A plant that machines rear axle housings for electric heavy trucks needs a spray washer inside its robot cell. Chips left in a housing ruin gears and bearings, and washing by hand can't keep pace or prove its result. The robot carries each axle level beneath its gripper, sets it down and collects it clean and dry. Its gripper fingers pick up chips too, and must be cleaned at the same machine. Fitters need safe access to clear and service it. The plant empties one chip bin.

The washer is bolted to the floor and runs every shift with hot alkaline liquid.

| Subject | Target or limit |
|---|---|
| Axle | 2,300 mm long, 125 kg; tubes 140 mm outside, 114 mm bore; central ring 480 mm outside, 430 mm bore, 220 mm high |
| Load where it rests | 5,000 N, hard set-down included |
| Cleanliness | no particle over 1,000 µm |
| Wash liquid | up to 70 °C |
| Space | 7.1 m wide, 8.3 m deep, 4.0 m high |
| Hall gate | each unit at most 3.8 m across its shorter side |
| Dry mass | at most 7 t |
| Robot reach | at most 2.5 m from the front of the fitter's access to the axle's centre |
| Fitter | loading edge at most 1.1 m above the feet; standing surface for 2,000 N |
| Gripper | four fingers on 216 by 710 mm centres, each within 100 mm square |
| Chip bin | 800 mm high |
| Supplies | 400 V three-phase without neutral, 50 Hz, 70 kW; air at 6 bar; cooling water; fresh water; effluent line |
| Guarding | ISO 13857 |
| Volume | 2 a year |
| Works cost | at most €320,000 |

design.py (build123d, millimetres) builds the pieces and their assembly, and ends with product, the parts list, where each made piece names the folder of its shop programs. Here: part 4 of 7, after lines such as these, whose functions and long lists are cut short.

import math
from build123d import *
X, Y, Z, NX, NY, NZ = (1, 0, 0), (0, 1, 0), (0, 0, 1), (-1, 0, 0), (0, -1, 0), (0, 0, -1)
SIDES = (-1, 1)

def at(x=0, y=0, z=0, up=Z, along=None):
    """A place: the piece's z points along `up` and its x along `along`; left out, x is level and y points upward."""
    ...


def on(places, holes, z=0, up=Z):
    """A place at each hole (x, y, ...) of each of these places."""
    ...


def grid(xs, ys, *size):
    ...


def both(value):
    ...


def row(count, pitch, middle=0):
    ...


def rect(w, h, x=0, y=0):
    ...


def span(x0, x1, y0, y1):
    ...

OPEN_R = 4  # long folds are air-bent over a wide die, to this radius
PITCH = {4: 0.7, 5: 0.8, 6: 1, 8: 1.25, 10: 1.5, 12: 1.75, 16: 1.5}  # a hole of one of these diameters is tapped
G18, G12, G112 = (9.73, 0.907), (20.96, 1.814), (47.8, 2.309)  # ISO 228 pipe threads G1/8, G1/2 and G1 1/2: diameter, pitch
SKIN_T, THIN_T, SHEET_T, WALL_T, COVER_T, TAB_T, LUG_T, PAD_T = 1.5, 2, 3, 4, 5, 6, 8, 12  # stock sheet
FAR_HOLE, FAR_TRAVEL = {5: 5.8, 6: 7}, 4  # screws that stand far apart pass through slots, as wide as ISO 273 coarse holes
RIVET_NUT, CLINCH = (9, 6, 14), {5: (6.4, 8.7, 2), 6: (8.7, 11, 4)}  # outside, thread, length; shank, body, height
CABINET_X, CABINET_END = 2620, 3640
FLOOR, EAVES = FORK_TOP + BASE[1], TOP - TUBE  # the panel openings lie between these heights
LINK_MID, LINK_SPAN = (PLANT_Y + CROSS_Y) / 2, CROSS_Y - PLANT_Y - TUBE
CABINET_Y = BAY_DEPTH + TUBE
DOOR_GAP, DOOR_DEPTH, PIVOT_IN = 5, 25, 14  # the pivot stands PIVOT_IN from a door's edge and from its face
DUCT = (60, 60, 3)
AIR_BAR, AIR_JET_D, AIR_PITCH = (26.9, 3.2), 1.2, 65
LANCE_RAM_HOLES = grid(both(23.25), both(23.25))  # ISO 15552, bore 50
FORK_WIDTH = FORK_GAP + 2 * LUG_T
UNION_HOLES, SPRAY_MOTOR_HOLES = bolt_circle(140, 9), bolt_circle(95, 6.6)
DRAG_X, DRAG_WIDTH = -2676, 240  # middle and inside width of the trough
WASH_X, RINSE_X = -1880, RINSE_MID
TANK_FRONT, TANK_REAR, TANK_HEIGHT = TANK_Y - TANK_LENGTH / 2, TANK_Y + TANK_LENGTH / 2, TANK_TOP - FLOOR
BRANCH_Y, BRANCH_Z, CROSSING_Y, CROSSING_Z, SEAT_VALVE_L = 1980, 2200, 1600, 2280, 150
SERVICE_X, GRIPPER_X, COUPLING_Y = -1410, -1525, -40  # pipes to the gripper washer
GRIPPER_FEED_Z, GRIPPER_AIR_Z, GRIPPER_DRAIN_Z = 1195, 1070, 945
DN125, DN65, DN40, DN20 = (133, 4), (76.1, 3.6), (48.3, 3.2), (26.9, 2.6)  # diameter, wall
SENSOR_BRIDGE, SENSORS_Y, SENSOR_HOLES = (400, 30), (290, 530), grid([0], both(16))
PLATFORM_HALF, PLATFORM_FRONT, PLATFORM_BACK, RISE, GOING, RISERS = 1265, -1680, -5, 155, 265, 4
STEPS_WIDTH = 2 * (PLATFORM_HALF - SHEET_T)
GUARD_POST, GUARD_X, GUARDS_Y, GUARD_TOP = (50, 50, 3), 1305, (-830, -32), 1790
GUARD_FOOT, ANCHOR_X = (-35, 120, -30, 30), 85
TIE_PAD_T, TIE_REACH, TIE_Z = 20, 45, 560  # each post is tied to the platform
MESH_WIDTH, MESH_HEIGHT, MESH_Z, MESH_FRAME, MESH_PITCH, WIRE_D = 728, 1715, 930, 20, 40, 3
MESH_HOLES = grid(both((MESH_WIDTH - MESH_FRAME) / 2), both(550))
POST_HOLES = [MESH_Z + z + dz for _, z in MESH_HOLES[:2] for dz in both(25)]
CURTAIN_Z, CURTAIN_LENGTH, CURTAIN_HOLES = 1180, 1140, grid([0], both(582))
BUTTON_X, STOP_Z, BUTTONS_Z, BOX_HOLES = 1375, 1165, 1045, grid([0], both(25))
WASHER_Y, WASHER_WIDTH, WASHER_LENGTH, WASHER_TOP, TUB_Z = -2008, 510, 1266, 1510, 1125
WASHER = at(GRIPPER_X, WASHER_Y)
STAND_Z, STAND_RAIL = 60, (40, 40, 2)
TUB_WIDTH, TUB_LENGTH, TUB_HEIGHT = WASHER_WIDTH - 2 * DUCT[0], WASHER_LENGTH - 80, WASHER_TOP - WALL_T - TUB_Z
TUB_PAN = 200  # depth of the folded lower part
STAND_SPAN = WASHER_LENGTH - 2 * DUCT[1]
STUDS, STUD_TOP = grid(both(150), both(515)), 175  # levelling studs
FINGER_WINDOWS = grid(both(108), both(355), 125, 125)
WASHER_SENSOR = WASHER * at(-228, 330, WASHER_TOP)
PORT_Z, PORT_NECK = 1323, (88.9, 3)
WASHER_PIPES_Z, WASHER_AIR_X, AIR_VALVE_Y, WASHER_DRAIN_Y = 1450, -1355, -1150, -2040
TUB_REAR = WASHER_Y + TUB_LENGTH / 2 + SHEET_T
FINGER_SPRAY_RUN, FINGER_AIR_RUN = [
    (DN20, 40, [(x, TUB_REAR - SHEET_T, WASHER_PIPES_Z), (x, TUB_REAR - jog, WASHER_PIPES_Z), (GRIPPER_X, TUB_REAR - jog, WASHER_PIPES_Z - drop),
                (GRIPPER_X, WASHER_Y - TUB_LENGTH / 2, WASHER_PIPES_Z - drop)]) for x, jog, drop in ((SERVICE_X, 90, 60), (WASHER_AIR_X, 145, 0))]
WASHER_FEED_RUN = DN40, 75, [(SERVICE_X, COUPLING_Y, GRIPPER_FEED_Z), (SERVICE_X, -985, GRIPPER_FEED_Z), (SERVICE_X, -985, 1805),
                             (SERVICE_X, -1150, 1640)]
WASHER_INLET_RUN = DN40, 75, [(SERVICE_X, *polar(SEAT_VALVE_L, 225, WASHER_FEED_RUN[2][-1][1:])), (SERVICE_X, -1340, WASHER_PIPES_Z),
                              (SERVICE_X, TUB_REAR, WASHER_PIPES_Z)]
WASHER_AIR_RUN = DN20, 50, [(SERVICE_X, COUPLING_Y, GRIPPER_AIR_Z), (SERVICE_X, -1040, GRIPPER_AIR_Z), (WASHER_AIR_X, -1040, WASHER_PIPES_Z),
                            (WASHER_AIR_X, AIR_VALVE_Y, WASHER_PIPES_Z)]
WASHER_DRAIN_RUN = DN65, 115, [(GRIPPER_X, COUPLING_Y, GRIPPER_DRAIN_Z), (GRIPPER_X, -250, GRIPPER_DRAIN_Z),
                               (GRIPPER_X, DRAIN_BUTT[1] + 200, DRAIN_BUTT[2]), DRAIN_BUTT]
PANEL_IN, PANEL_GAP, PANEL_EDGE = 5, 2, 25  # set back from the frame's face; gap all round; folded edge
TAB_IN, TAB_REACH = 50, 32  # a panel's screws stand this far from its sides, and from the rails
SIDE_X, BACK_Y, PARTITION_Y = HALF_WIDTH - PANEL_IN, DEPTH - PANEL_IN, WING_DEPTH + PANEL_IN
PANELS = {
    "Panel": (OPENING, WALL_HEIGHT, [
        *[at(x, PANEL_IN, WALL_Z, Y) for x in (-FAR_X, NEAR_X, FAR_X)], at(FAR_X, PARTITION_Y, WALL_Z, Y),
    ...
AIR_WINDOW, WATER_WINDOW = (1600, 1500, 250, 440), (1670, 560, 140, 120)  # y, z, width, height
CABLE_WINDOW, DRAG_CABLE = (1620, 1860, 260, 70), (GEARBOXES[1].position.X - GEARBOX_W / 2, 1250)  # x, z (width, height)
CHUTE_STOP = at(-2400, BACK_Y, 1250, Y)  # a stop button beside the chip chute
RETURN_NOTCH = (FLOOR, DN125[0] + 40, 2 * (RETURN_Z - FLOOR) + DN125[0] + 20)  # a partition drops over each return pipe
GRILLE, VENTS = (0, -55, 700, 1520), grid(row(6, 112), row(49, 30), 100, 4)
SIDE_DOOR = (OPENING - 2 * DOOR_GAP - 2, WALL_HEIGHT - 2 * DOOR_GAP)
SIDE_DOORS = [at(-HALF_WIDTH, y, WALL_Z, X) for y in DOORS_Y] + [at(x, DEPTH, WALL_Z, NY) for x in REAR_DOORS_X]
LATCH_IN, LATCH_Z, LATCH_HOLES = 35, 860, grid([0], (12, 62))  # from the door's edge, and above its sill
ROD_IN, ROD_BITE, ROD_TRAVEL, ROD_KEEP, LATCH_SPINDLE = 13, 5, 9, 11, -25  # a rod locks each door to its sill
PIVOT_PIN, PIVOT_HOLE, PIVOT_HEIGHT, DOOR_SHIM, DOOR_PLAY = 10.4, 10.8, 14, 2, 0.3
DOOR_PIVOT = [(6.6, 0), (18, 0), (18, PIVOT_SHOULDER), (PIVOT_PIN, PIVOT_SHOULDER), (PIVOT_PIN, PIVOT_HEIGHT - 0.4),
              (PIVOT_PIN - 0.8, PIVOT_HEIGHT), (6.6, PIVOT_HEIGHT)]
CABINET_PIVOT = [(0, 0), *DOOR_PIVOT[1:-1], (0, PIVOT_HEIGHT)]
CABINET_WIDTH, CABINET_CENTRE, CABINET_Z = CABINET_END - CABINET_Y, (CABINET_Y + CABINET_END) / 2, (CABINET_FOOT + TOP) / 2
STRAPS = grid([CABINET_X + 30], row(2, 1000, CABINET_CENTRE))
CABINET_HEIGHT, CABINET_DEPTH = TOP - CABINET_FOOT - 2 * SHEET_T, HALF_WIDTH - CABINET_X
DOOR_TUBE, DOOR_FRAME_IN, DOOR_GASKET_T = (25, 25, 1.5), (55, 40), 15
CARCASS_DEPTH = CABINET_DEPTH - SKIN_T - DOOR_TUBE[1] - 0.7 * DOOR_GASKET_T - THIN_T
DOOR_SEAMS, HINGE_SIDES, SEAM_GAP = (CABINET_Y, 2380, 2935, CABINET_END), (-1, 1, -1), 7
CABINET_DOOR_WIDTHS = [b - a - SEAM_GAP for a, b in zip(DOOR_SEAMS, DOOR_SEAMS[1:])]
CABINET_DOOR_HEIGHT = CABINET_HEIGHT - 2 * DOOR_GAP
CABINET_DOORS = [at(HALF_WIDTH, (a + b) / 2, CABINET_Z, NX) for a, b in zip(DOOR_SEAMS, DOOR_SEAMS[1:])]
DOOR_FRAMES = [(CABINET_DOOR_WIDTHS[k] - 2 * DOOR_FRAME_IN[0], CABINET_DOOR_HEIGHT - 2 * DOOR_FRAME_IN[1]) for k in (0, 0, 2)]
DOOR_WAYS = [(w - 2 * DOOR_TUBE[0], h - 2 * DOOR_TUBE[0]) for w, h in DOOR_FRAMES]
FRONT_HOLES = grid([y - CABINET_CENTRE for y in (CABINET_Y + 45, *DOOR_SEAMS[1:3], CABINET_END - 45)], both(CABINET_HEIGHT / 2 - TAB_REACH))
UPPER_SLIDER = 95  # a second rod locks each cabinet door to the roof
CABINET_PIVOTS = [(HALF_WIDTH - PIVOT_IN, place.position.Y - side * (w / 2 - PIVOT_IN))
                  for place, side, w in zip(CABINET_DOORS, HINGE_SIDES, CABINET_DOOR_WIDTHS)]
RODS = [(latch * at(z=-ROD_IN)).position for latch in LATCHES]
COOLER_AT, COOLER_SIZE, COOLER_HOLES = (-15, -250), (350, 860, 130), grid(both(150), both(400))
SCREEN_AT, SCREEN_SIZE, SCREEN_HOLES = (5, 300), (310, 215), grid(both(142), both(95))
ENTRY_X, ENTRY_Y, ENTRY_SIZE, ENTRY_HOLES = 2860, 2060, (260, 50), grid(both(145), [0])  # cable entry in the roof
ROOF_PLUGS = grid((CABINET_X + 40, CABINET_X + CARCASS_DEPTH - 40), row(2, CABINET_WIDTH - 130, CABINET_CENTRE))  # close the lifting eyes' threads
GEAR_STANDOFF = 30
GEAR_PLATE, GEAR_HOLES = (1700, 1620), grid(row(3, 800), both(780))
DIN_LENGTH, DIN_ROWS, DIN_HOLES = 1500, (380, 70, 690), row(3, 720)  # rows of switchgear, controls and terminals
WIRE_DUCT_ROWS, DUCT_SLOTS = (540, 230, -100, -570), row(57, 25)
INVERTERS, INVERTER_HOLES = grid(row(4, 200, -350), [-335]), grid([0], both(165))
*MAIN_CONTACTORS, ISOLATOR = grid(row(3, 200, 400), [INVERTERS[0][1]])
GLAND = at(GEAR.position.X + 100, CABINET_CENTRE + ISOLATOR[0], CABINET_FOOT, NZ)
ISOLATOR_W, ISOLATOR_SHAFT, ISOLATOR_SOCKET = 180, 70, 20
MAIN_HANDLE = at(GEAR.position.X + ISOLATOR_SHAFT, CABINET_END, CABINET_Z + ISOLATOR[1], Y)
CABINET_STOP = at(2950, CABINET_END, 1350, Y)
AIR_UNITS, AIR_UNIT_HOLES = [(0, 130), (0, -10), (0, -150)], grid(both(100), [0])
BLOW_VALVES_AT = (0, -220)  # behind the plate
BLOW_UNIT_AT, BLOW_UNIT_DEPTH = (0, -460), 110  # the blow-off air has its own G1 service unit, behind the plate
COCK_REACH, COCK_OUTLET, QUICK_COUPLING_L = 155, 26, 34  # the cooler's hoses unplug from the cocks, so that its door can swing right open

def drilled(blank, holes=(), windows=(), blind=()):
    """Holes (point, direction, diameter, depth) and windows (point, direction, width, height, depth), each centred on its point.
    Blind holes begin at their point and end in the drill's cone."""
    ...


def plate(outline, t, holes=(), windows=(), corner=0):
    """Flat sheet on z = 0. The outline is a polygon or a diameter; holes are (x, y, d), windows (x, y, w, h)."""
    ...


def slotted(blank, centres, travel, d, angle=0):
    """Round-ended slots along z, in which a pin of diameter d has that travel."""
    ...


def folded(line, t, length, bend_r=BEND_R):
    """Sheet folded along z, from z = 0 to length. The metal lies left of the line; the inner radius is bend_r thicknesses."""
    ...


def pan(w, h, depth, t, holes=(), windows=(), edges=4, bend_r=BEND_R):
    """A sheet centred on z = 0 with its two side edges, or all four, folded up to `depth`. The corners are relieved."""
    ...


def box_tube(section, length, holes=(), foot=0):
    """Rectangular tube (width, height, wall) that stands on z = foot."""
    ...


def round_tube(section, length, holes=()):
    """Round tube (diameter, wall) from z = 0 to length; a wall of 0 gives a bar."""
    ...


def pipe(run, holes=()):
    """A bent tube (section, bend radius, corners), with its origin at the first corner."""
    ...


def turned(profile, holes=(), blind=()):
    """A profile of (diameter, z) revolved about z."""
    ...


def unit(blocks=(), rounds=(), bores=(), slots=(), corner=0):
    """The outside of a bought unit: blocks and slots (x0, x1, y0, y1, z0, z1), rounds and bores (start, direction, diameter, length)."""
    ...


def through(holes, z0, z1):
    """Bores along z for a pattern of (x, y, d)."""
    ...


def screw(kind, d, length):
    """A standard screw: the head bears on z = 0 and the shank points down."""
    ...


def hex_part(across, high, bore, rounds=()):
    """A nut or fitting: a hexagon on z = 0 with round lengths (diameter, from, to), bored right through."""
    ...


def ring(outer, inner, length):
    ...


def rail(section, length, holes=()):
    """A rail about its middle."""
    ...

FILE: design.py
# ================================================================ Platform, guards and gripper washer
def stair_plate(inset, clip):
    """The stairs' side view, `inset` under their faces; `clip` takes the noses off, to clear the bends."""
    outline = [(inset, 0)]
    for k in range(RISERS):
        y, z = k * GOING + inset, (k + 1) * RISE - inset
        outline += [(y, z - clip), (y + clip, z)] if clip else [(y, z)]
        outline.append((y + GOING if k < RISERS - 1 else PLATFORM_BACK - PLATFORM_FRONT, z))
    return plate([*outline, (outline[-1][0], 0)][::-1], SHEET_T)


def guard_post(holes):
    """Two pairs of holes in its front take the clamps of a further panel."""
    return box_tube(GUARD_POST, GUARD_TOP - SHEET_T - LUG_T, holes + [((0, -GUARD_POST[1] / 2, z - LUG_T), Y, 7, 10) for z in POST_HOLES])


def mesh_panel():
    """A frame with a middle bar, and two layers of wire."""
    width, height = MESH_WIDTH - 2 * MESH_FRAME, (MESH_HEIGHT - 3 * MESH_FRAME) / 2
    with BuildPart() as part:
        add(plate(rect(MESH_WIDTH, MESH_HEIGHT), MESH_FRAME, [(x, y, 6.6) for x, y in MESH_HOLES],
                  grid([0], row(2, height + MESH_FRAME), width, height)))
        with Locations(*[at(x, 0, MESH_FRAME / 2 + 1.6, Y) for x in row(16, MESH_PITCH)]):
            Cylinder(WIRE_D / 2, MESH_HEIGHT - MESH_FRAME)
        with Locations(*[at(0, y, MESH_FRAME / 2 - 1.6, X) for y in row(20, 2 * MESH_PITCH)]):
            Cylinder(WIRE_D / 3, width + 6)
    return part.part


def button_box(height, rounds):
    return unit([(-38, 38, -height / 2, height / 2, 0, 55)], rounds, through([(x, y, 5) for x, y in BOX_HOLES], 0, 10), corner=8)


def tub_end(holes):
    return plate(span(*both(TUB_WIDTH / 2), 0, TUB_HEIGHT), SHEET_T, holes)


def finger_bar(run, jet_d):
    """Runs between the windows, with three jets toward each finger."""
    x, _, z = run[2][-1]
    return pipe(run, [((x, WASHER_Y + y + dy, z), X, jet_d, 40) for _, y, *_ in FINGER_WINDOWS[:2] for dy in row(3, 40)])


def make_step():
    return folded([(GOING + WALL_T, RISE), (0, RISE), (0, 0)], WALL_T, STEPS_WIDTH)


def make_deck():
    return folded([(PLATFORM_BACK - PLATFORM_FRONT - (RISERS - 1) * GOING, RISE), (0, RISE), (0, 0)], WALL_T, STEPS_WIDTH)


def make_stair_cheek():
    return stair_plate(0, 0)


def make_stringer():
    return stair_plate(WALL_T, 8)


def make_front_guard_post():
    return guard_post([((0, -GUARD_POST[1] / 2, CURTAIN_Z + z - LUG_T), Y, RIVET_NUT[0], 10) for _, z in CURTAIN_HOLES])


def make_rear_guard_post():
    return guard_post([])


def make_guard_foot():
    """Its outer hole takes an M12 floor anchor, set on site; the inner one drains the post."""
    return plate(span(*GUARD_FOOT), LUG_T, [(ANCHOR_X, 0, 13.5), (0, 0, 13.5)], corner=12)


def make_guard_cap():
    return plate(rect(*GUARD_POST[:2]), SHEET_T, corner=6)


def make_tie_pad():
    return plate(rect(40, 80), TIE_PAD_T, [(0, 0, 8)], corner=10)


def make_guard_tie():
    return plate(span(-20, TIE_REACH, -40, 40), TAB_T, [(0, 0, 10.5)])


def make_mesh_lug():
    reach = (GUARDS_Y[1] - GUARDS_Y[0] - GUARD_POST[1] - MESH_WIDTH + MESH_FRAME) / 2
    return plate(span(-12, reach, -40, 40), LUG_T, [(0, 0, 6)])


def make_mesh_clamp():
    """Lies on the panel's frame opposite the lug."""
    return plate(span(-MESH_FRAME / 2, MESH_FRAME - 2, -40, 40), THIN_T, [(0, 0, 6.6)], corner=4)


def make_left_mesh_panel():
    return mesh_panel()


def make_right_mesh_panel():
    return mesh_panel()


def make_mesh_screw():
    return screw("ISO7380", 6, 30)


def make_light_curtain():
    half = CURTAIN_LENGTH / 2
    return unit([(-20, 20, -half, half, 0, 45), (-15, 15, -half - 24, half + 24, 0, 5)],
                bores=through([(x, y, 6.6) for x, y in CURTAIN_HOLES], 0, 5),
                slots=[(x - 1, x + 1, 20 - half, half - 20, 14, 34) for x in both(20)], corner=4)


def make_curtain_screw():
    return screw("ISO7380", 6, 16)


def make_button_bracket():
    holes = [(0, z - BUTTONS_Z + dz, 5.5) for z in (STOP_Z, BUTTONS_Z) for _, dz in BOX_HOLES]
    return plate(span(GUARD_X + GUARD_POST[0] / 2 - BUTTON_X, 30, -60, STOP_Z - BUTTONS_Z + 38), SHEET_T, holes)


def make_stop_box():
    return button_box(80, [])


def make_stop_button():
    return turned([(0, 0), (24, 0), (24, 12), (40, 14), (40, 22), (28, 27), (0, 27)])


def make_button_box():
    return button_box(150, [((0, y, 55), Z, 29, 12) for y in row(3, 45)])


def make_button_screw():
    return screw("ISO7380", 5, 10)


def make_stand_leg():
    return box_tube(DUCT, WASHER_TOP - WALL_T - STAND_Z)


def make_stand_rail():
    return rail(STAND_RAIL, STAND_SPAN)


def make_stand_tie():
    return rail(STAND_RAIL, TUB_WIDTH)


def make_stand_gusset():
    x, y = WASHER_WIDTH / 2 - STUDS[-1][0], WASHER_LENGTH / 2 - STUDS[-1][1]
    return plate(span(-30, x, -30, y), LUG_T, [(0, 0, 17.5)], corner=6)


def make_stand_foot():
    """The stud is plug-welded into it; the other hole takes an M12 floor anchor, set on site."""
    return plate(rect(120, 120), LUG_T, [(0, 0, 16.2), (-38, 0, 13.5)], corner=10)


def make_stand_stud():
    return turned([(0, 0), (16, 0), (16, 0.6 - STUD_TOP), (14.8, -STUD_TOP), (0, -STUD_TOP)])


def make_stud_nut():
    return hex_part(24, 14.8, 16)


def make_tub():
    return pan(TUB_WIDTH, TUB_LENGTH, TUB_PAN, SHEET_T, [(0, WASHER_DRAIN_Y - WASHER_Y, 68)], edges=2)


def make_tub_side():
    return plate(span(*both(TUB_LENGTH / 2), TUB_PAN, TUB_HEIGHT), SHEET_T)


def make_tub_front():
    return tub_end([(0, PORT_Z - TUB_Z, 82)])


def make_tub_rear():
    return tub_end([(x - GRIPPER_X, WASHER_PIPES_Z - TUB_Z, 21) for x in (SERVICE_X, WASHER_AIR_X)])


def make_tub_top():
    sensor = WASHER_SENSOR.position - WASHER.position
    return plate(rect(WASHER_WIDTH, WASHER_LENGTH), WALL_T, [(sensor.X, sensor.Y + y, 4) for _, y in SENSOR_HOLES], FINGER_WINDOWS, corner=6)


def make_window_frame():
    w, h = FINGER_WINDOWS[0][2:]
    return plate(rect(w + 40, h + 40), COVER_T, windows=[(0, 0, w, h)], corner=6)


def make_finger_spray_bar():
    return finger_bar(FINGER_SPRAY_RUN, 2)


def make_finger_air_bar():
    return finger_bar(FINGER_AIR_RUN, AIR_JET_D)


def make_washer_feed_pipe():
    return pipe(WASHER_FEED_RUN)


def make_washer_inlet():
    return pipe(WASHER_INLET_RUN)


def make_washer_air_pipe():
    return pipe(WASHER_AIR_RUN)


def make_washer_air_stub():
    return round_tube(DN20, AIR_VALVE_Y - SEAT_VALVE_L - TUB_REAR)

def make_washer_drain_pipe():
    return pipe(WASHER_DRAIN_RUN)


def make_port_neck():
    return round_tube(PORT_NECK, 60)


def make_port_coupling():
    d = PORT_NECK[0]
    return unit([(-8, 8, d / 2, d / 2 + 20, -14, 14)], [((0, 0, -20), Z, d + 22, 40)], [((0, 0, -20), Z, d, 40)])


def make_port_cap():
    return turned([(78, 0), (PORT_NECK[0], 0), (PORT_NECK[0], 36), (80, 40), (0, 40), (0, 34), (78, 34)])


# ================================================================ Panels and doors
def panel(name, windows=(), holes=()):
    """A panel with two folded edges and four screw holes. Windows (x, y, z, w, h) and holes (x, y, z, d) are given where they lie in the machine."""
    w, h, places = PANELS[name]
    local = Plane(places[0]).to_local_coords
    screws = grid(both(w / 2 - TAB_IN), both(h / 2 - TAB_REACH), 7)
    blank = pan(w - 2 * PANEL_GAP, h - 2 * PANEL_GAP, PANEL_EDGE, SKIN_T, screws, edges=2, bend_r=OPEN_R)
    return drilled(blank, [(tuple(local(Vector(hole[:3]))), Z, hole[3], 10) for hole in holes],
                   [(tuple(local(Vector(window[:3]))), Z, *window[3:], 3 * PANEL_EDGE) for window in windows])


def box_fixings(place, passage):
    """The two screw holes (x, y, z, d) behind a button box or a handle, and the passage between them."""
    return [(*place.position, passage)] + [(*hole.position, 5.5) for hole in on([place], BOX_HOLES)]


def door(w, h, hinge_side, holes=(), windows=(), rods=SIDES):
    """A folded door with a pivot hole in its upper and lower edge, and the latch on the other side."""
    latch_x, latch_y = -hinge_side * (w / 2 - LATCH_IN), LATCH_Z - DOOR_GAP - h / 2
    latch = [(latch_x, latch_y + LATCH_SPINDLE, 14)] + [(latch_x, latch_y + y, 5.5) for _, y in LATCH_HOLES]
    blank = pan(w, h, DOOR_DEPTH, SKIN_T, [*latch, *holes], windows)
    pivots = [((hinge_side * (w / 2 - PIVOT_IN), y, PIVOT_IN), Y, PIVOT_HOLE, 10) for y in both(h / 2)]
    return drilled(blank, pivots + [((latch_x, s * h / 2, ROD_IN), Y, 9, 10) for s in rods])


def make_panel():
    return panel("Panel")


def make_coupling_panel():
    return panel("Coupling panel", [(SERVICE_X, PANEL_IN, (GRIPPER_FEED_Z + GRIPPER_AIR_Z) / 2 + 5, 90, 210),
                                    (GRIPPER_X, PANEL_IN, GRIPPER_DRAIN_Z, 130, 160)])


def make_pipe_panel():
    """Notched from its edge, to slide over the gripper washer's three pipes."""
    return panel("Pipe panel", [(SERVICE_X, PARTITION_Y, GRIPPER_AIR_Z, 400, 460), (-CABLE_WINDOW[0], PARTITION_Y, *CABLE_WINDOW[1:])])


def make_cable_panel():
    return panel("Cable panel", [(CABLE_WINDOW[0], PARTITION_Y, *CABLE_WINDOW[1:]), (RINSE_X, PARTITION_Y, *RETURN_NOTCH)])


def make_return_panel():
    return panel("Return panel", [(DRAG_X, PARTITION_Y, *RETURN_NOTCH)])


def make_drag_panel():
    return panel("Drag panel", [(DRAG_X, BACK_Y, FLOOR, DRAG_WIDTH + 30, 2 * TANK_HEIGHT + 20)],
                 [(DRAG_CABLE[0], BACK_Y, DRAG_CABLE[1], 25), *box_fixings(CHUTE_STOP, 20)])


def make_service_panel():
    return panel("Service panel", [(SIDE_X, *window) for window in (AIR_WINDOW, WATER_WINDOW)])


def make_washer_end_panel():
    return panel("Washer end panel", holes=[(GRIPPER_X, WASHER_Y + PANEL_IN - WASHER_LENGTH / 2, PORT_Z, PORT_NECK[0] + 5)])


def make_rinse_panel():
    return panel("Rinse panel")


def make_flank_panel():
    return panel("Flank panel")


def make_bay_panel():
    return panel("Bay panel")


def make_link_panel():
    return panel("Link panel")


def make_middle_panel():
    return panel("Middle panel")


def make_fascia():
    return panel("Fascia")


def make_skirt_panel():
    return panel("Skirt panel")


def make_middle_skirt_panel():
    return panel("Middle skirt panel")


def make_washer_side_panel():
    return panel("Washer side panel")


def make_edge_trim():
    w, h = [size / 2 for size in CABLE_WINDOW[2:]]
    return unit([(-w - 8, w + 8, -h - 8, h + 8, -2, 0), (-w, w, -h, h, 0, 4)], slots=[(2 - w, w - 2, 2 - h, h - 2, -2, 4)])


def make_grommet():
    return turned([(10, -2), (32, -2), (32, 0), (25, 0), (25, 6), (10, 6)])


def make_panel_tab():
    return plate(span(-30, 30, -14, TAB_REACH), TAB_T, [(0, 0, 6)])


def make_panel_screw():
    return screw("ISO7380", 6, 8)


def make_vented_door():
    return door(*SIDE_DOOR, 1, windows=[GRILLE], rods=[-1])


def make_door_grille():
    return plate(rect(GRILLE[2] + 24, GRILLE[3] + 24), SKIN_T, windows=VENTS)


def make_door_stop():
    return plate(span(-25, 25, -30, 0), COVER_T)


def make_door_pivot():
    return turned(DOOR_PIVOT)


def make_rivet_nut():
    return ring(*RIVET_NUT)


def make_door_latch():
    return unit([(-15, 15, -80, 80, 0, 12), (-9, 9, -65, 50, 12, 20)], [((0, LATCH_SPINDLE, 0), NZ, 10, 12)],
                through([(x, y, 5) for x, y in LATCH_HOLES], 0, 10), corner=5)


def make_rod_lock():
    bores = [((0, -80, -ROD_IN), Y, 8.1, 10), ((0, -70, -ROD_IN), Y, 14.1, 10 + ROD_TRAVEL), ((0, LATCH_SPINDLE, 0), NZ, 10.2, 13),
             ((0, UPPER_SLIDER + 10, -ROD_IN), Y, 8.1, 10), ((0, UPPER_SLIDER + 10, -ROD_IN), NY, 14.1, 10 + ROD_TRAVEL)]
    guides = [(-12, 12, y0, y1, -23, -SKIN_T) for y0, y1 in ((-80, -5), row(2, 40, UPPER_SLIDER))]
    return unit([(-12, 12, -80, UPPER_SLIDER, -SKIN_T - 3, -SKIN_T), *guides], bores=bores + through([(x, y, 5.5) for x, y in LATCH_HOLES], -6, 0))


def make_rod_slider():
    return ring(14, 8, 10)


def make_upper_lock_rod():
    return round_tube((8, 0), CABINET_HEIGHT - LATCH_Z + ROD_BITE - UPPER_SLIDER)


def make_lock_rod():
    return unit(rounds=[((0, -70, -ROD_IN), Y, 14, 10), ((0, -70, -ROD_IN), NY, 8, LATCH_Z + ROD_BITE - 70)])


# ================================================================ Control cabinet and air supply
def din_unit(w, h, depth):
    """A unit that clips on a 35 mm rail (EN 60715)."""
    return unit([(-w / 2, w / 2, -h / 2, h / 2, 2, 0.7 * depth), (-w / 2, w / 2, -h / 4, h / 4, 2, depth)], slots=[(-w, w, -17.5, 17.5, 0, 7.5)])


def flanged_unit(w, depth):
    """A unit on two screws, through ears above and below."""
    return unit([(-w / 2, w / 2, -150, 150, 0, depth), (-30, 30, -178, 178, 0, 5), (-35, 35, 20, 120, depth, depth + 12)],
                bores=through([(x, y, 5.5) for x, y in INVERTER_HOLES], 0, 5), corner=5)


def air_unit(blocks, rounds):
    return unit([(-110, 110, -20, 20, 0, 5), *blocks], rounds, through([(x, y, 5.5) for x, y in AIR_UNIT_HOLES], 0, 5), corner=3)


def gear_strip(blocks, slots, floor):
    """A rail or duct on three screws: the middle one places it, and the outer ones pass through slots."""
    left, middle, right = DIN_HOLES
    strip = unit(blocks, bores=through([(middle, 0, FAR_HOLE[5])], 0, floor), slots=slots)
    return slotted(strip, [(left, 0), (right, 0)], FAR_TRAVEL, FAR_HOLE[5])


def cabinet_plate(holes, windows):
    patterns = (CABINET_PIVOTS, 6.6), (STRAPS, CLINCH[6][0]), (RODS[len(SIDE_DOORS):], ROD_KEEP)
    fixings = [(x - CABINET_X, y - CABINET_Y, d) for places, d in patterns for x, y, *_ in places]
    return plate(span(0, CABINET_DEPTH, 0, CABINET_WIDTH), SHEET_T, fixings + holes, windows)


def door_gasket(k):
    return plate(rect(*DOOR_FRAMES[k]), DOOR_GASKET_T, windows=[(0, 0, *[size - 30 for size in DOOR_FRAMES[k]])])


def make_cabinet_carcass():
    carcass = pan(CABINET_WIDTH, CABINET_HEIGHT, CARCASS_DEPTH, THIN_T, [(x, y, 9) for x, y in GEAR_HOLES], edges=2)
    holes = box_fixings(MAIN_HANDLE, 20) + box_fixings(CABINET_STOP, 20)
    return drilled(carcass, [((y - CABINET_CENTRE, z - CABINET_Z, x - CABINET_X), X, d, 10) for x, y, z, d in holes])


def make_cabinet_front():
    """Closes the cabinet round and between the doors."""
    windows = [(place.position.Y - CABINET_CENTRE, 0, *way) for place, way in zip(CABINET_DOORS, DOOR_WAYS)]
    return plate(rect(CABINET_WIDTH, CABINET_HEIGHT - 1), THIN_T, [(x, y, 7) for x, y in FRONT_HOLES], windows)


def make_door_stile():
    return rail(DOOR_TUBE, DOOR_FRAMES[0][1])


def make_cooler_door_bar():
    return rail(DOOR_TUBE, DOOR_WAYS[0][0])


def make_screen_door_bar():
    return rail(DOOR_TUBE, DOOR_WAYS[2][0])


def make_cooler_door_gasket():
    return door_gasket(0)


def make_screen_door_gasket():
    return door_gasket(2)


def make_cabinet_floor():
    return cabinet_plate([(GLAND.position.X - CABINET_X, GLAND.position.Y - CABINET_Y, 63.5)], [])


def make_cabinet_roof():
    x, y = ENTRY_X - CABINET_X, ENTRY_Y - CABINET_Y
    plugs = [(u - CABINET_X, v - CABINET_Y, 9) for u, v in ROOF_PLUGS]
    return cabinet_plate([(x + dx, y, CLINCH[5][0]) for dx, _ in ENTRY_HOLES] + plugs, [(x, y, *ENTRY_SIZE)])


def make_cabinet_strap():
    """The cabinet stands on four of them, and is bolted to the frame above and below."""
    return plate(span(-80, 20, -25, 25), WALL_T, [(0, 0, 6.6)], corner=5)


def make_cooler_door():
    """The cooler hangs by its upper screws in round holes; the lower ones pass through upright slots"""
    x, y = COOLER_AT
    holes = [(x + u, y + v, FAR_HOLE[5]) for u, v in COOLER_HOLES if v > 0]
    leaf = door(CABINET_DOOR_WIDTHS[0], CABINET_DOOR_HEIGHT, HINGE_SIDES[0], holes, grid([x], row(2, 560, y), 240, 160))
    return slotted(leaf, [(x + u, y + v) for u, v in COOLER_HOLES if v < 0], FAR_TRAVEL, FAR_HOLE[5], 90)


def make_middle_door():
    return door(CABINET_DOOR_WIDTHS[1], CABINET_DOOR_HEIGHT, HINGE_SIDES[1])


def make_screen_door():
    x, y = SCREEN_AT
    return door(CABINET_DOOR_WIDTHS[2], CABINET_DOOR_HEIGHT, HINGE_SIDES[2], [(x + u, y + v, 5.5) for u, v in SCREEN_HOLES], [(x, y, 262, 172)])


def make_cabinet_pivot():
    return turned(CABINET_PIVOT, [((0, 0, 0), Z, 6, 3 * PIVOT_HEIGHT)])


def make_cabinet_cooler():
    w, h, depth = COOLER_SIZE
    return unit([(-w / 2, w / 2, -h / 2, h / 2, 0, depth)], [((x, h / 2, 95), Y, 28, 8) for x in (-60, 40)],
                through([(x, y, 5) for x, y in COOLER_HOLES], 0, 10), [(0, 90, 30 - h / 2, 80 - h / 2, depth - 3, depth)], corner=10)


def make_screen_bezel():
    w, h = SCREEN_SIZE
    return unit([(-w / 2, w / 2, -h / 2, h / 2, 0, 12), (-130, 130, -85, 85, -45, 0)],
                bores=through([(x, y, 5) for x, y in SCREEN_HOLES], 0, 10), slots=[(-120, 120, -78, 78, 9, 12)], corner=6)


def make_screen_glass():
    return plate(rect(240, 156), 2)


def make_cable_entry():
    """Its split grommets fill the window round the cables"""
    return plate(rect(310, 80), 5, [(x, y, 5.5) for x, y in ENTRY_HOLES], [(0, 0, ENTRY_SIZE[0] - 6, ENTRY_SIZE[1] - 6)], corner=8)


def make_gear_standoff():
    return hex_part(17, GEAR_STANDOFF, 8)


def make_gear_plate():
    holes = grid(DIN_HOLES, DIN_ROWS + WIRE_DUCT_ROWS, 5) + [(x, y + dy, 5) for x, y in [*INVERTERS, *MAIN_CONTACTORS, ISOLATOR] for _, dy in INVERTER_HOLES]
    return plate(rect(*GEAR_PLATE), COVER_T, holes + [(x, y, 9) for x, y in GEAR_HOLES], corner=10)


def make_mounting_rail():
    half = DIN_LENGTH / 2
    return gear_strip([(-half, half, -13.5, 13.5, 0, 7.5), (-half, half, -17.5, 17.5, 6.5, 7.5)], [(-half, half, -12.5, 12.5, 1, 7.5)], 1)


def make_wire_duct():
    half = DIN_LENGTH / 2
    return gear_strip([(-half, half, -30, 30, 0, 80)], [(-half, half, -28, 28, 2, 80)] + [(x - 7, x + 7, -30, 30, 10, 80) for x in DUCT_SLOTS], 2)


def make_pump_inverter():
    return flanged_unit(150, 190)


def make_small_inverter():
    return flanged_unit(80, 150)


def make_isolator():
    return drilled(flanged_unit(ISOLATOR_W, 120), [((ISOLATOR_W / 2, 0, ISOLATOR_SHAFT), X, 10.1, 2 * ISOLATOR_SOCKET)])


def make_isolator_handle():
    """On its plate, with a hole for padlocks."""
    reach = CABINET_WIDTH / 2 - ISOLATOR[0] - ISOLATOR_W / 2 + ISOLATOR_SOCKET - 2
    return unit([(-38, 38, -38, 38, 0, 14), (-10, 10, -30, 85, 24, 50)], [((0, 0, 14), Z, 58, 12), ((0, 0, 0), NZ, 10, reach)],
                [((-10, 50, 38), X, 9, 20), *through([(x, y, 5) for x, y in BOX_HOLES], 0, 10)], corner=6)


def make_distribution_block():
    return din_unit(320, 96, 90)


def make_main_contactor():
    return flanged_unit(120, 160)


def make_earth_stud():
    return turned([(0, 0), (25, 0), (25, 3), (15, 3), (15, 10), (8, 10), (8, 14), (0, 14)])


def make_mains_gland():
    return hex_part(70, 8, 40.5, [(63, -15, 0), (68, 8, 50)])


def make_gland_nut():
    return hex_part(75, 8, 63)


def make_breaker():
    return din_unit(45, 98, 92)


def make_contactor():
    return din_unit(45, 86, 105)


def make_power_supply():
    return din_unit(70, 125, 130)


def make_controller():
    return din_unit(350, 147, 130)


def make_safety_controller():
    return din_unit(90, 100, 120)


def make_terminal_strip():
    return din_unit(560, 60, 50)


def make_air_plate():
    ports = [(-50, AIR_UNITS[0][1], 30), (*AIR_UNITS[1], 86)]
    fixings = [(x, y, 5) for _, y in (*AIR_UNITS, BLOW_VALVES_AT, BLOW_UNIT_AT) for x, _ in AIR_UNIT_HOLES]
    return plate(span(*both(LINK_SPAN / 2), BLOW_UNIT_AT[1] - 30, 260), COVER_T, fixings + ports)


def make_air_service_unit():
    return air_unit([(-85, 85, -22, 22, 0, 50)], [((x, -65, 27), Y, 42, 140) for x in both(55)])


def make_valve_island():
    return air_unit([(-85, 85, -45, 45, 0, 25)] + [(x - 9, x + 9, -40, 40, 25, 48) for x in row(8, 21)], [])


def make_pressure_switches():
    return air_unit([(-85, 85, -20, 20, 0, 44)], [((x, -50, 24), Y, 36, 125) for x in row(3, 60)])


def make_blow_valves():
    return air_unit([(-85, 85, -25, 25, 0, 60)], [((x, -60, 32), Y, 24, 35) for x in row(6, 27)])


def make_blow_service_unit():
    """The regulator's knob and the dump valve's coil stand on top; the filter's bowl hangs below the plate's edge."""
    middle = BLOW_UNIT_DEPTH / 2
    return air_unit([(-88, 88, -45, 45, 0, BLOW_UNIT_DEPTH)],
                    [((44, 0, middle), Y, 70, 170), ((44, 0, middle), NY, 84, 260), ((-44, 0, middle), Y, 40, 110)])


def make_water_plate():
    return plate(rect(LINK_SPAN, 160), WALL_T, grid(row(2, 70, WATER_WINDOW[0] - LINK_MID), [0], 16))


def make_water_cock():
    return unit(rounds=[((0, 0, -20), Z, 16, 20), ((0, 0, 0), Z, 26, 170), ((0, 0, 95), Z, 36, 40), ((0, 0, COCK_REACH), NY, 24, COCK_OUTLET),
                        ((0, 0, 115), Y, 12, 30)], bores=[((0, -COCK_OUTLET, COCK_REACH), Y, 16, 11)])


def make_quick_coupling():
    """Both halves shut as it is parted, by hand or by a pull on the hose."""
    return turned([(9, -9), (16, -9), (16, 0), (24, 0), (24, QUICK_COUPLING_L), (9, QUICK_COUPLING_L)])


def make_cock_lever():
    return unit([(-9, 9, 30, 40, 100, 185)])


# ================================================================ List of pieces
STAINLESS, STAINLESS_316 = ("stainless steel 304", "stainless steel"), ("stainless steel 316", "stainless steel")
TEMPERED = ("stainless steel 420", "stainless steel")
WHITE, YELLOW, RED = ("steel DC01", "white paint"), ("mild steel S235", "#d9ac0c paint"), ("stainless steel 304", "#e0404a paint")
GALVANISED, BRASS, CHROME = ("galvanised steel DX51D", "zinc steel"), ("brass C360", "brass"), ("brass CW617N", "chrome")
ACETAL, FKM = ("acetal (POM)", "white plastic"), ("rubber FKM", "black rubber")
RUBBER, SPONGE, FIBRE = ("rubber NBR", "black rubber"), ("foam", "black rubber"), ("aramid fibre", "grey plastic")
WHITE_TUBE = ("mild steel S235", "white paint")
ALUMINIUM, IRON, WOOL = ("aluminium 6063-T6", "aluminium"), ("ductile iron", "dark grey paint"), ("mineral wool", "aluminium")
TEAL, YELLOW_PAINT = ("aluminium A380", "#07505c paint"), ("aluminium 6063-T6", "#d9ac0c paint")
WHITE_PAINT, LIGHT_PAINT, BLACK_PAINT = [("steel DC01", f"{colour} paint") for colour in ("white", "#d4d4d6", "#303236")]
(WHITE_PLASTIC, GREY_PLASTIC, DARK_PLASTIC, SMOKED_PLASTIC, YELLOW_PLASTIC, ORANGE_PLASTIC, RED_PLASTIC, DARK_RED_PLASTIC, BLUE_PLASTIC) = [
    ("PA6 V0", f"{colour} plastic") for colour in ("#e6e6e6", "#bfc0c2", "#3c3d40", "#58595b", "#f2dc10", "#f0a014", "#cc1414", "#7c2226", "#4a50b4")]


def made(folder, stuff):
    return {"folder": folder, "material": stuff[0], "finish": stuff[1]}


def bought(name, stuff=STAINLESS, grams=None, threads=None, **more):
    entry = {"bought": name, "material": stuff[0], "finish": stuff[1], "grams": grams, "threads": threads, **more}
    return {key: value for key, value in entry.items() if value}


def male(d, pitch, z0, z1):
    return {"male": True, "d": d, "pitch": pitch, "from": [0, 0, z0], "to": [0, 0, z1]}


def radial_thread(d, y0, y1, z):
    return {"male": False, "d": d, "pitch": PITCH[d], "from": [0, y0, z], "to": [0, y1, z]}


def tapped(d, holes, z0, z1):
    return [{"male": False, "d": d, "pitch": PITCH[d], "from": [*hole[:2], z0], "to": [*hole[:2], z1]} for hole in holes]


PIECES = {
    "Wing fork tube": made("wing_fork_tube", STAINLESS),
    "Plant fork tube": made("plant_fork_tube", STAINLESS),
    "Cabinet fork tube": made("cabinet_fork_tube", STAINLESS),
    "Post": made("post", STAINLESS),
    "Post cap": made("post_cap", STAINLESS),
    "Wing sill": made("wing_sill", STAINLESS),
    "Joint sill": made("joint_sill", STAINLESS),
    "Wing rail": made("wing_rail", STAINLESS),
    "Bay sill": made("bay_sill", STAINLESS),
    "Bay rail": made("bay_rail", STAINLESS),
    "Rinse sill": made("rinse_sill", STAINLESS),
    "Rinse rail": made("rinse_rail", STAINLESS),
    "Cabinet cross sill": made("cabinet_cross_sill", STAINLESS),
    "Cabinet rail": made("cabinet_rail", STAINLESS),
    "Cabinet sill": made("cabinet_sill", STAINLESS),
    "Sill cap": made("sill_cap", STAINLESS),
    "Flank sill": made("flank_sill", STAINLESS),
    "Flank rail": made("flank_rail", STAINLESS),
    "Link sill": made("link_sill", STAINLESS),
    "Link rail": made("link_rail", STAINLESS),
    "Plant sill": made("plant_sill", STAINLESS),
    "Plant rail": made("plant_rail", STAINLESS),
    "Door sill": made("door_sill", STAINLESS),
    "Door rail": made("door_rail", STAINLESS),
    "Rear sill": made("rear_sill", STAINLESS),
    "Rear rail": made("rear_rail", STAINLESS),
    "Mullion": made("mullion", STAINLESS),
    "Skirt mullion": made("skirt_mullion", STAINLESS),
    "Wash drip tray": made("wash_drip_tray", STAINLESS),
    "Filter drip tray": made("filter_drip_tray", STAINLESS),
    "Rinse drip tray": made("rinse_drip_tray", STAINLESS),
    "Drip tray end": made("drip_tray_end", STAINLESS),
    "Chamber shell": made("chamber_shell", STAINLESS),
    "Gutter plate": made("gutter_plate", STAINLESS),
    "Drain end wall": made("drain_end_wall", STAINLESS),
    "Air end wall": made("air_end_wall", STAINLESS),
    "Chamber rim": made("chamber_rim", STAINLESS),
    "Chamber leg": made("chamber_leg", STAINLESS),
    "Chamber beam": made("chamber_beam", STAINLESS),
    "Hinge post": made("hinge_post", STAINLESS),
    "Pillow pad": made("pillow_pad", STAINLESS),
    "Cylinder lug": made("cylinder_lug", STAINLESS),
    "Front header": made("front_header", STAINLESS_316),
    "Rear header": made("rear_header", STAINLESS_316),
    "Header cap": made("header_cap", STAINLESS_316),
    "Header crossover": made("header_crossover", STAINLESS_316),
    "Spray bar": made("spray_bar", STAINLESS_316),
    "Nozzle": bought("flat fan nozzle G1/8, 10 l/min at 6 bar", STAINLESS_316, threads=[male(*G18, 0, -6)]),
    "Blow bar": made("blow_bar", STAINLESS),
    "Upper blow bar": made("upper_blow_bar", STAINLESS),
    "Rest beam": made("rest_beam", STAINLESS),
    "Rest bracket": made("rest_bracket", STAINLESS),
    "Vee rest": made("vee_rest", ACETAL),
    "Banjo locator": made("banjo_locator", ACETAL),
    "Rest washer": bought("ISO7089 M10"),
    "Rest bolt": bought("ISO4017 M10x35"),
    "Truck axle": bought("rear axle housing, the part that is washed", IRON, 125000, prop=True),
    "Lance flange": made("lance_flange", STAINLESS),
    "Lance pad": made("lance_pad", STAINLESS),
    "Lance flange bolt": bought("ISO4017 M8x16"),
    "Lance beam": made("lance_beam", STAINLESS),
    "Lance bracket": made("lance_bracket", STAINLESS),
    "Lance bush": made("lance_bush", ACETAL),
    "Lance seal": bought("double-lip wiper seal 30 x 40 x 7 FKM, metal cased", FKM),
    "Bush pad": made("bush_pad", STAINLESS),
    "Bush gasket": made("bush_gasket", RUBBER),
    "Bush washer": bought("ISO7089 M6"),
    "Bush screw": bought("ISO4762 M6x25"),
    "Lance head": made("lance_head", STAINLESS_316),
    "Lance tube": made("lance_tube", STAINLESS_316),
    "Lance inlet": made("lance_inlet", STAINLESS_316),
    "Rod coupler": bought("self-aligning rod coupler M16x1.5", STAINLESS, 700, [male(16, 1.5, 0, -24), *tapped(16, [(0, 0)], 70, 42)]),
    "Hose tail": bought("hose tail M16x1.5 for a 16 mm hose", STAINLESS_316, threads=[male(16, 1.5, 0, -8)]),
    "Air fitting": bought("push-in fitting M16x1.5 for a 16 mm tube, with non-return valve", STAINLESS_316, threads=[male(16, 1.5, 0, -8)]),
    "Lance cylinder": bought("air cylinder ISO 15552 50 x 200, two reed switches", ALUMINIUM, 1700, tapped(8, LANCE_RAM_HOLES, 0, -14)),
    "Lance piston": bought("air cylinder ISO 15552 50 x 200, two reed switches", STAINLESS, 900, [male(16, 1.5, 38, 62)]),
    "Lid gasket": made("lid_gasket", SPONGE),
    "Lid shell": made("lid_shell", STAINLESS),
    "Lid end": made("lid_end", STAINLESS),
    "Lid rib": made("lid_rib", STAINLESS),
    "Lid flange": made("lid_flange", STAINLESS),
    "Lid strap": made("lid_strap", STAINLESS),
    "Lid arm": made("lid_arm", STAINLESS),
    "Lid crank": made("lid_crank", STAINLESS),
    "Hinge hub": made("hinge_hub", STAINLESS),
    "Hub washer": bought("ISO7089 M8"),
    "Hinge set screw": bought("ISO4026 M8x12"),
    "Hinge shaft": made("hinge_shaft", STAINLESS),
    "Pillow block": bought("pillow block bearing UCP208, stainless, sealed", STAINLESS, 1600),
    "Pillow ring": bought("pillow block bearing UCP208, stainless, sealed", STAINLESS, 350, [radial_thread(8, 26.5, 19.5, 43)]),
    "Pillow bolt": bought("ISO4017 M14x35"),
    "Pillow washer": bought("ISO7089 M14"),
    "Pillow pin": bought("spring pin ISO 8752 6x30, stainless"),
    "Lid cylinder": bought("air cylinder ISO 15552 100 x 320, rod lock, ball eyes, two reed switches", ALUMINIUM, 7500),
    "Lid piston": bought("air cylinder ISO 15552 100 x 320, rod lock, ball eyes, two reed switches", STAINLESS, 3200),
    "Eye shim": bought("shim ring DIN 988 20x28x1.5, stainless"),
    "Pivot screw": bought("shoulder screw ISO 7379 20 x 45, M16", threads=[male(16, 2, -FORK_WIDTH, -FORK_WIDTH - 22)]),
    "Pivot nut": bought("ISO7040 M16"),
    "Lock cheek": made("lock_cheek", STAINLESS),
    "Lock lug": made("lock_lug", STAINLESS),
    "Lock cylinder": bought("compact air cylinder ISO 21287 32 x 25, two reed switches", ALUMINIUM, 300),
    "Lock bolt": bought("compact air cylinder ISO 21287 32 x 25, two reed switches", STAINLESS, 90),
    "Lock screw": bought("ISO4762 M5x75"),
    "Spray pad": made("spray_pad", STAINLESS),
    "Union housing": made("union_housing", STAINLESS),
    "Spindle bearing": bought("ball bearing 6005-2RS, stainless, sealed"),
    "Spindle bearing ring": bought("ball bearing 6005-2RS, stainless, sealed"),
    "Lip seal": bought("shaft seal 25 x 47 x 7 FKM", FKM),
    "Union seal": bought("shaft seal 30 x 42 x 7 FKM, pressure type, 10 bar", FKM),
    "Guide bush": made("guide_bush", ACETAL),
    "Spindle spacer": made("spindle_spacer", STAINLESS),
    "Lantern ring": made("lantern_ring", STAINLESS),
    "Spindle": made("spindle", STAINLESS_316),
    "Spray hub": made("spray_hub", STAINLESS_316),
    "Dog screw": bought("dog point set screw ISO 4028 M8x16", STAINLESS_316, threads=[male(8, 1.25, 0, 12)]),
    "Spray arm": made("spray_arm", STAINLESS_316),
    "Arm cap": made("arm_cap", STAINLESS_316),
    "Arm nozzle": bought("flat fan nozzle G1/8, 6 l/min at 6 bar", STAINLESS_316, threads=[male(*G18, 0, -6)]),
    "Key": bought("parallel key DIN 6885 A 8x7x70"),
    "Spray gearmotor": bought("worm gear motor 400 V 0.12 kW, 100:1, hollow shaft 25", TEAL, 7000, tapped(6, SPRAY_MOTOR_HOLES, 0, 13)),
    "Spray output": bought("worm gear motor 400 V 0.12 kW, 100:1, hollow shaft 25", STAINLESS, 550),
    "Spray motor bolt": bought("ISO4017 M6x20"),
    "Home disc": made("home_disc", RED),
    "Shaft end screw": bought("ISO7380 M8x20"),
    "Home bracket": made("home_bracket", STAINLESS),
    "Home sensor": bought("inductive sensor M8x1, range 4 mm, 24 V", grams=15, threads=[male(8, 1, -12, 36)]),
    "Sensor nut": bought("ISO4035 M8x1"),
    "Hose valve": bought("angle seat valve DN15, air operated, G1/2 and hose tail", STAINLESS_316, 1100, [male(*G12, 0, -11)]),
    "Trough drive side": made("trough_drive_side", STAINLESS),
    "Trough outlet side": made("trough_outlet_side", STAINLESS),
    "Trough floor": made("trough_floor", STAINLESS),
    "Trough end": made("trough_end", STAINLESS),
    "Discharge hood": made("discharge_hood", STAINLESS),
    "Chute front": made("chute_front", STAINLESS),
    "Chute guard": made("chute_guard", STAINLESS),
    "Incline cover": made("incline_cover", STAINLESS),
    "Trough cover": made("trough_cover", STAINLESS),
    "Level switch": bought("level switch 24 V, M16x1.5", STAINLESS_316, 150, [male(16, 1.5, 0, -10)]),
    "Drag apron": made("drag_apron", STAINLESS),
    "Lower chain shoe": made("lower_chain_shoe", STAINLESS),
    "Upper chain shoe": made("upper_chain_shoe", STAINLESS),
    "Chain rail": made("chain_rail", STAINLESS),
    "Drive pad": made("drive_pad", STAINLESS),
    "Sprocket": made("sprocket", STAINLESS),
    "Shaft hub": made("shaft_hub", STAINLESS),
    "Hub pin": bought("spring pin ISO 8752 8x50, stainless"),
    "Head shaft": made("head_shaft", TEMPERED),
    "Tail shaft": made("tail_shaft", STAINLESS),
    "Drum shaft": made("drum_shaft", TEMPERED),
    "Tail bush": made("tail_bush", ACETAL),
    "Bearing pad": made("bearing_pad", STAINLESS),
    "Nut plate": made("nut_plate", STAINLESS),
    "Jack lug": made("jack_lug", STAINLESS),
    "Jack screw": bought("ISO4017 M10x90"),
    "Jack nut": bought("ISO4032 M10"),
    "Head bearing": bought("flange bearing UCF205, stainless, sealed", STAINLESS, 750),
    "Head bearing ring": bought("flange bearing UCF205, stainless, sealed", STAINLESS, 110, [radial_thread(6, -17, -12, 30)]),
    "Head bearing bolt": bought("ISO4017 M10x25"),
    "Drag chain": bought("conveyor chain M20, pitch 50, stainless", STAINLESS, 8000),
    "Scraper": made("scraper", STAINLESS),
    "Drag gearmotor": bought("helical worm gear motor 400 V 0.25 kW, 400:1, torque limiter", TEAL, 11000),
    "Drag output": bought("helical worm gear motor 400 V 0.25 kW, 400:1, torque limiter", STAINLESS, 550),
    "Drum gearmotor": bought("helical worm gear motor 400 V 0.18 kW, 400:1", TEAL, 10000),
    "Drum output": bought("helical worm gear motor 400 V 0.18 kW, 400:1", STAINLESS, 550),
    "Drive bolt": bought("ISO4017 M8x20"),
    "Set collar": made("set_collar", STAINLESS),
    "Set screw": bought("ISO4026 M6x8"),
    "Shaft end washer": made("shaft_end_washer", STAINLESS),
    "Drum shell": made("drum_shell", STAINLESS),
    "Drum disc": made("drum_disc", STAINLESS),
    "Drum ring": made("drum_ring", STAINLESS),
    "Drum neck": made("drum_neck", STAINLESS),
    "Drum mesh": bought("woven wire filter sleeve, 200 micrometres", STAINLESS_316, 400),
    "Mesh band": bought("worm drive band clip 16 x 460, stainless", STAINLESS, 130),
    "Drum seal": bought("V-ring seal VA-220 FKM", FKM),
    "Wash tank": made("wash_tank", STAINLESS),
    "Rinse tank": made("rinse_tank", STAINLESS),
    "Wash tank front": made("wash_tank_front", STAINLESS),
    "Rinse tank front": made("rinse_tank_front", STAINLESS),
    "Wash tank rear": made("wash_tank_rear", STAINLESS),
    "Rinse tank rear": made("rinse_tank_rear", STAINLESS),
    "Wash tank cover": made("wash_tank_cover", STAINLESS),
    "Rinse tank cover": made("rinse_tank_cover", STAINLESS),
    "Tank lagging": bought("foil-faced mineral wool slab 1600 x 700 x 40", WOOL, 4500),
    "Hatch": made("hatch", STAINLESS),
    "Handle": made("handle", STAINLESS),
    "Drain valve": bought("ball valve 1 1/4 inch, weld end and hose tail", STAINLESS_316, 700),
    "Heater socket": bought("weld socket G1 1/2", STAINLESS_316, threads=[{**male(*G112, 0, 30), "male": False}]),
    "Heater": bought("screw-in immersion heater G1 1/2, 400 V 6 kW, with thermostat and thermal cut-out", STAINLESS_316, 2800, [male(*G112, 0, -20)]),
    "Bath probe": bought("level and temperature probe, 24 V, M16x1.5", STAINLESS_316, 500, [male(16, 1.5, 0, -10)]),
    "Wash pump": bought("immersed pump with strainer, 400 V 7.5 kW, 30 m3/h at 6 bar", TEAL, 105000),
    "Rinse pump": bought("immersed pump with strainer, 400 V 4 kW, 22 m3/h at 4 bar", TEAL, 70000),
    "Pipe flange": bought("plate flange EN 1092-1 type 01, DN65 PN16"),
    "Flange gasket": bought("full-face fibre gasket EN 1514-1, DN65 PN16", FIBRE, 30),
    "Flange bolt": bought("ISO4017 M16x65"),
    "Small pump": bought("immersed pump with strainer, 400 V 1.1 kW, 5 m3/h at 4 bar", TEAL, 24000),
    "Plant bolt": bought("ISO4017 M8x25"),
    "Filter plate": made("filter_plate", STAINLESS),
    "Bag filter": bought("bag filter housing size 2, 10 bar, with a 50 micrometre bag", STAINLESS_316, 42000),
    "Changeover valve": bought("three-way ball valve DN65, weld ends, air operated", STAINLESS_316, 9000),
    "Separator plate": made("separator_plate", STAINLESS),
    "Oil separator": bought("coalescing oil separator with feed pump, 400 V 0.25 kW, 600 l/h", STAINLESS, 55000),
    "Skimmer": bought("floating weir skimmer on a flanged suction tube, 600 l/h", STAINLESS_316, 4000),
    "Dosing pump": bought("detergent dosing pump 24 V 20 W on its 10 l can", GREY_PLASTIC, 4000),
    "Filtrate pipe": made("filtrate_pipe", STAINLESS),
    "Bypass pipe": made("bypass_pipe", STAINLESS),
    "Cascade pipe": made("cascade_pipe", STAINLESS),
    "Backwash bar": made("backwash_bar", STAINLESS),
    "Backwash cap": made("backwash_cap", STAINLESS),
    "Backwash plate": made("backwash_plate", STAINLESS),
    "Return pipe": made("return_pipe", STAINLESS),
    "Rinse return pipe": made("rinse_return_pipe", STAINLESS),
    "Return valve": bought("butterfly valve DN125, plain ends, air operated", STAINLESS_316, 10500),
    "Return tee": bought("weld tee DN125, 133 x 4, EN 10253", STAINLESS, 4000),
    "Return coupling": bought("pipe clamp coupling 133 with grip rings, pull-out proof, PN16", STAINLESS, 2400),
    "Pipe stub": made("pipe_stub", STAINLESS),
    "Return stay": made("return_stay", STAINLESS),
    "Main stay": made("main_stay", STAINLESS),
    "Branch stay": made("branch_stay", STAINLESS),
    "Overflow stub": made("overflow_stub", STAINLESS),
    "Fill valve": bought("solenoid valve G1/2 with hose tail, normally shut, 24 V 8 W", STAINLESS_316, 600, [male(*G12, 0, -12)]),
    "Pump pipe": made("pump_pipe", STAINLESS),
    "Rinse pump pipe": made("rinse_pump_pipe", STAINLESS),
    "Wash riser": made("wash_riser", STAINLESS),
    "Rinse riser": made("rinse_riser", STAINLESS),
    "Butterfly valve": bought("butterfly valve DN65, weld ends, air operated", STAINLESS_316, 5000),
    "Roof main": made("roof_main", STAINLESS),
    "Main elbow": made("main_elbow", STAINLESS),
    "Main tee": bought("weld tee DN65, EN 10253", STAINLESS, 1100),
    "Feed pipe": made("feed_pipe", STAINLESS),
    "Manifold": made("manifold", STAINLESS),
    "Manifold cap": made("manifold_cap", STAINLESS),
    "Pressure sensor": bought("pressure transmitter 0 to 10 bar, 24 V, M16x1.5", STAINLESS_316, 150, [male(16, 1.5, 0, -10)]),
    "Chamber stub": made("chamber_stub", STAINLESS),
    "Left mist duct": made("left_mist_duct", STAINLESS),
    "Right mist duct": made("right_mist_duct", STAINLESS),
    "Vapour duct": made("vapour_duct", STAINLESS),
    "Branch riser": made("branch_riser", STAINLESS),
    "Roof branch": made("roof_branch", STAINLESS),
    "Wing feed pipe": made("wing_feed_pipe", STAINLESS),
    "Air drop pipe": made("air_drop_pipe", STAINLESS),
    "Wing air pipe": made("wing_air_pipe", STAINLESS),
    "Wing drain pipe": made("wing_drain_pipe", STAINLESS),
    "Pipe bracket": made("pipe_bracket", STAINLESS),
    "Water valve": bought("angle seat valve DN40, weld ends, air operated", STAINLESS_316, 3500),
    "Air valve": bought("angle seat valve DN20, weld ends, air operated", STAINLESS_316, 1600),

    "Large coupling": bought("pipe clamp coupling 76.1 with grip rings, pull-out proof, PN16", STAINLESS, 1300),
    "Medium coupling": bought("pipe clamp coupling 48.3 with grip rings, pull-out proof, PN16", STAINLESS, 450),
    "Small coupling": bought("pipe clamp coupling 26.9 with grip rings, pull-out proof, PN16", STAINLESS, 250),
    "Plenum": made("plenum", STAINLESS),
    "Plenum end": made("plenum_end", STAINLESS),
    "Plenum top": made("plenum_top", STAINLESS),
    "Plenum drain": made("plenum_drain", STAINLESS),
    "Condenser shell": made("condenser_shell", STAINLESS),
    "Condenser front": made("condenser_front", STAINLESS),
    "Condenser rear": made("condenser_rear", STAINLESS),
    "Condenser baffle": made("condenser_baffle", STAINLESS),
    "Cooling coil": bought("finned water cooling coil 900 x 560, four rows, with demister pad, stainless", STAINLESS, 39000),
    "Coil grommet": bought("push-in pipe grommet for a 36 mm hole", RUBBER),
    "Condenser cover": made("condenser_cover", STAINLESS),
    "Clinch nut": bought("CLINCH M5", TEMPERED),  # both sizes are the hardened kind for stainless sheet
    "Large clinch nut": bought("CLINCH M6", TEMPERED),
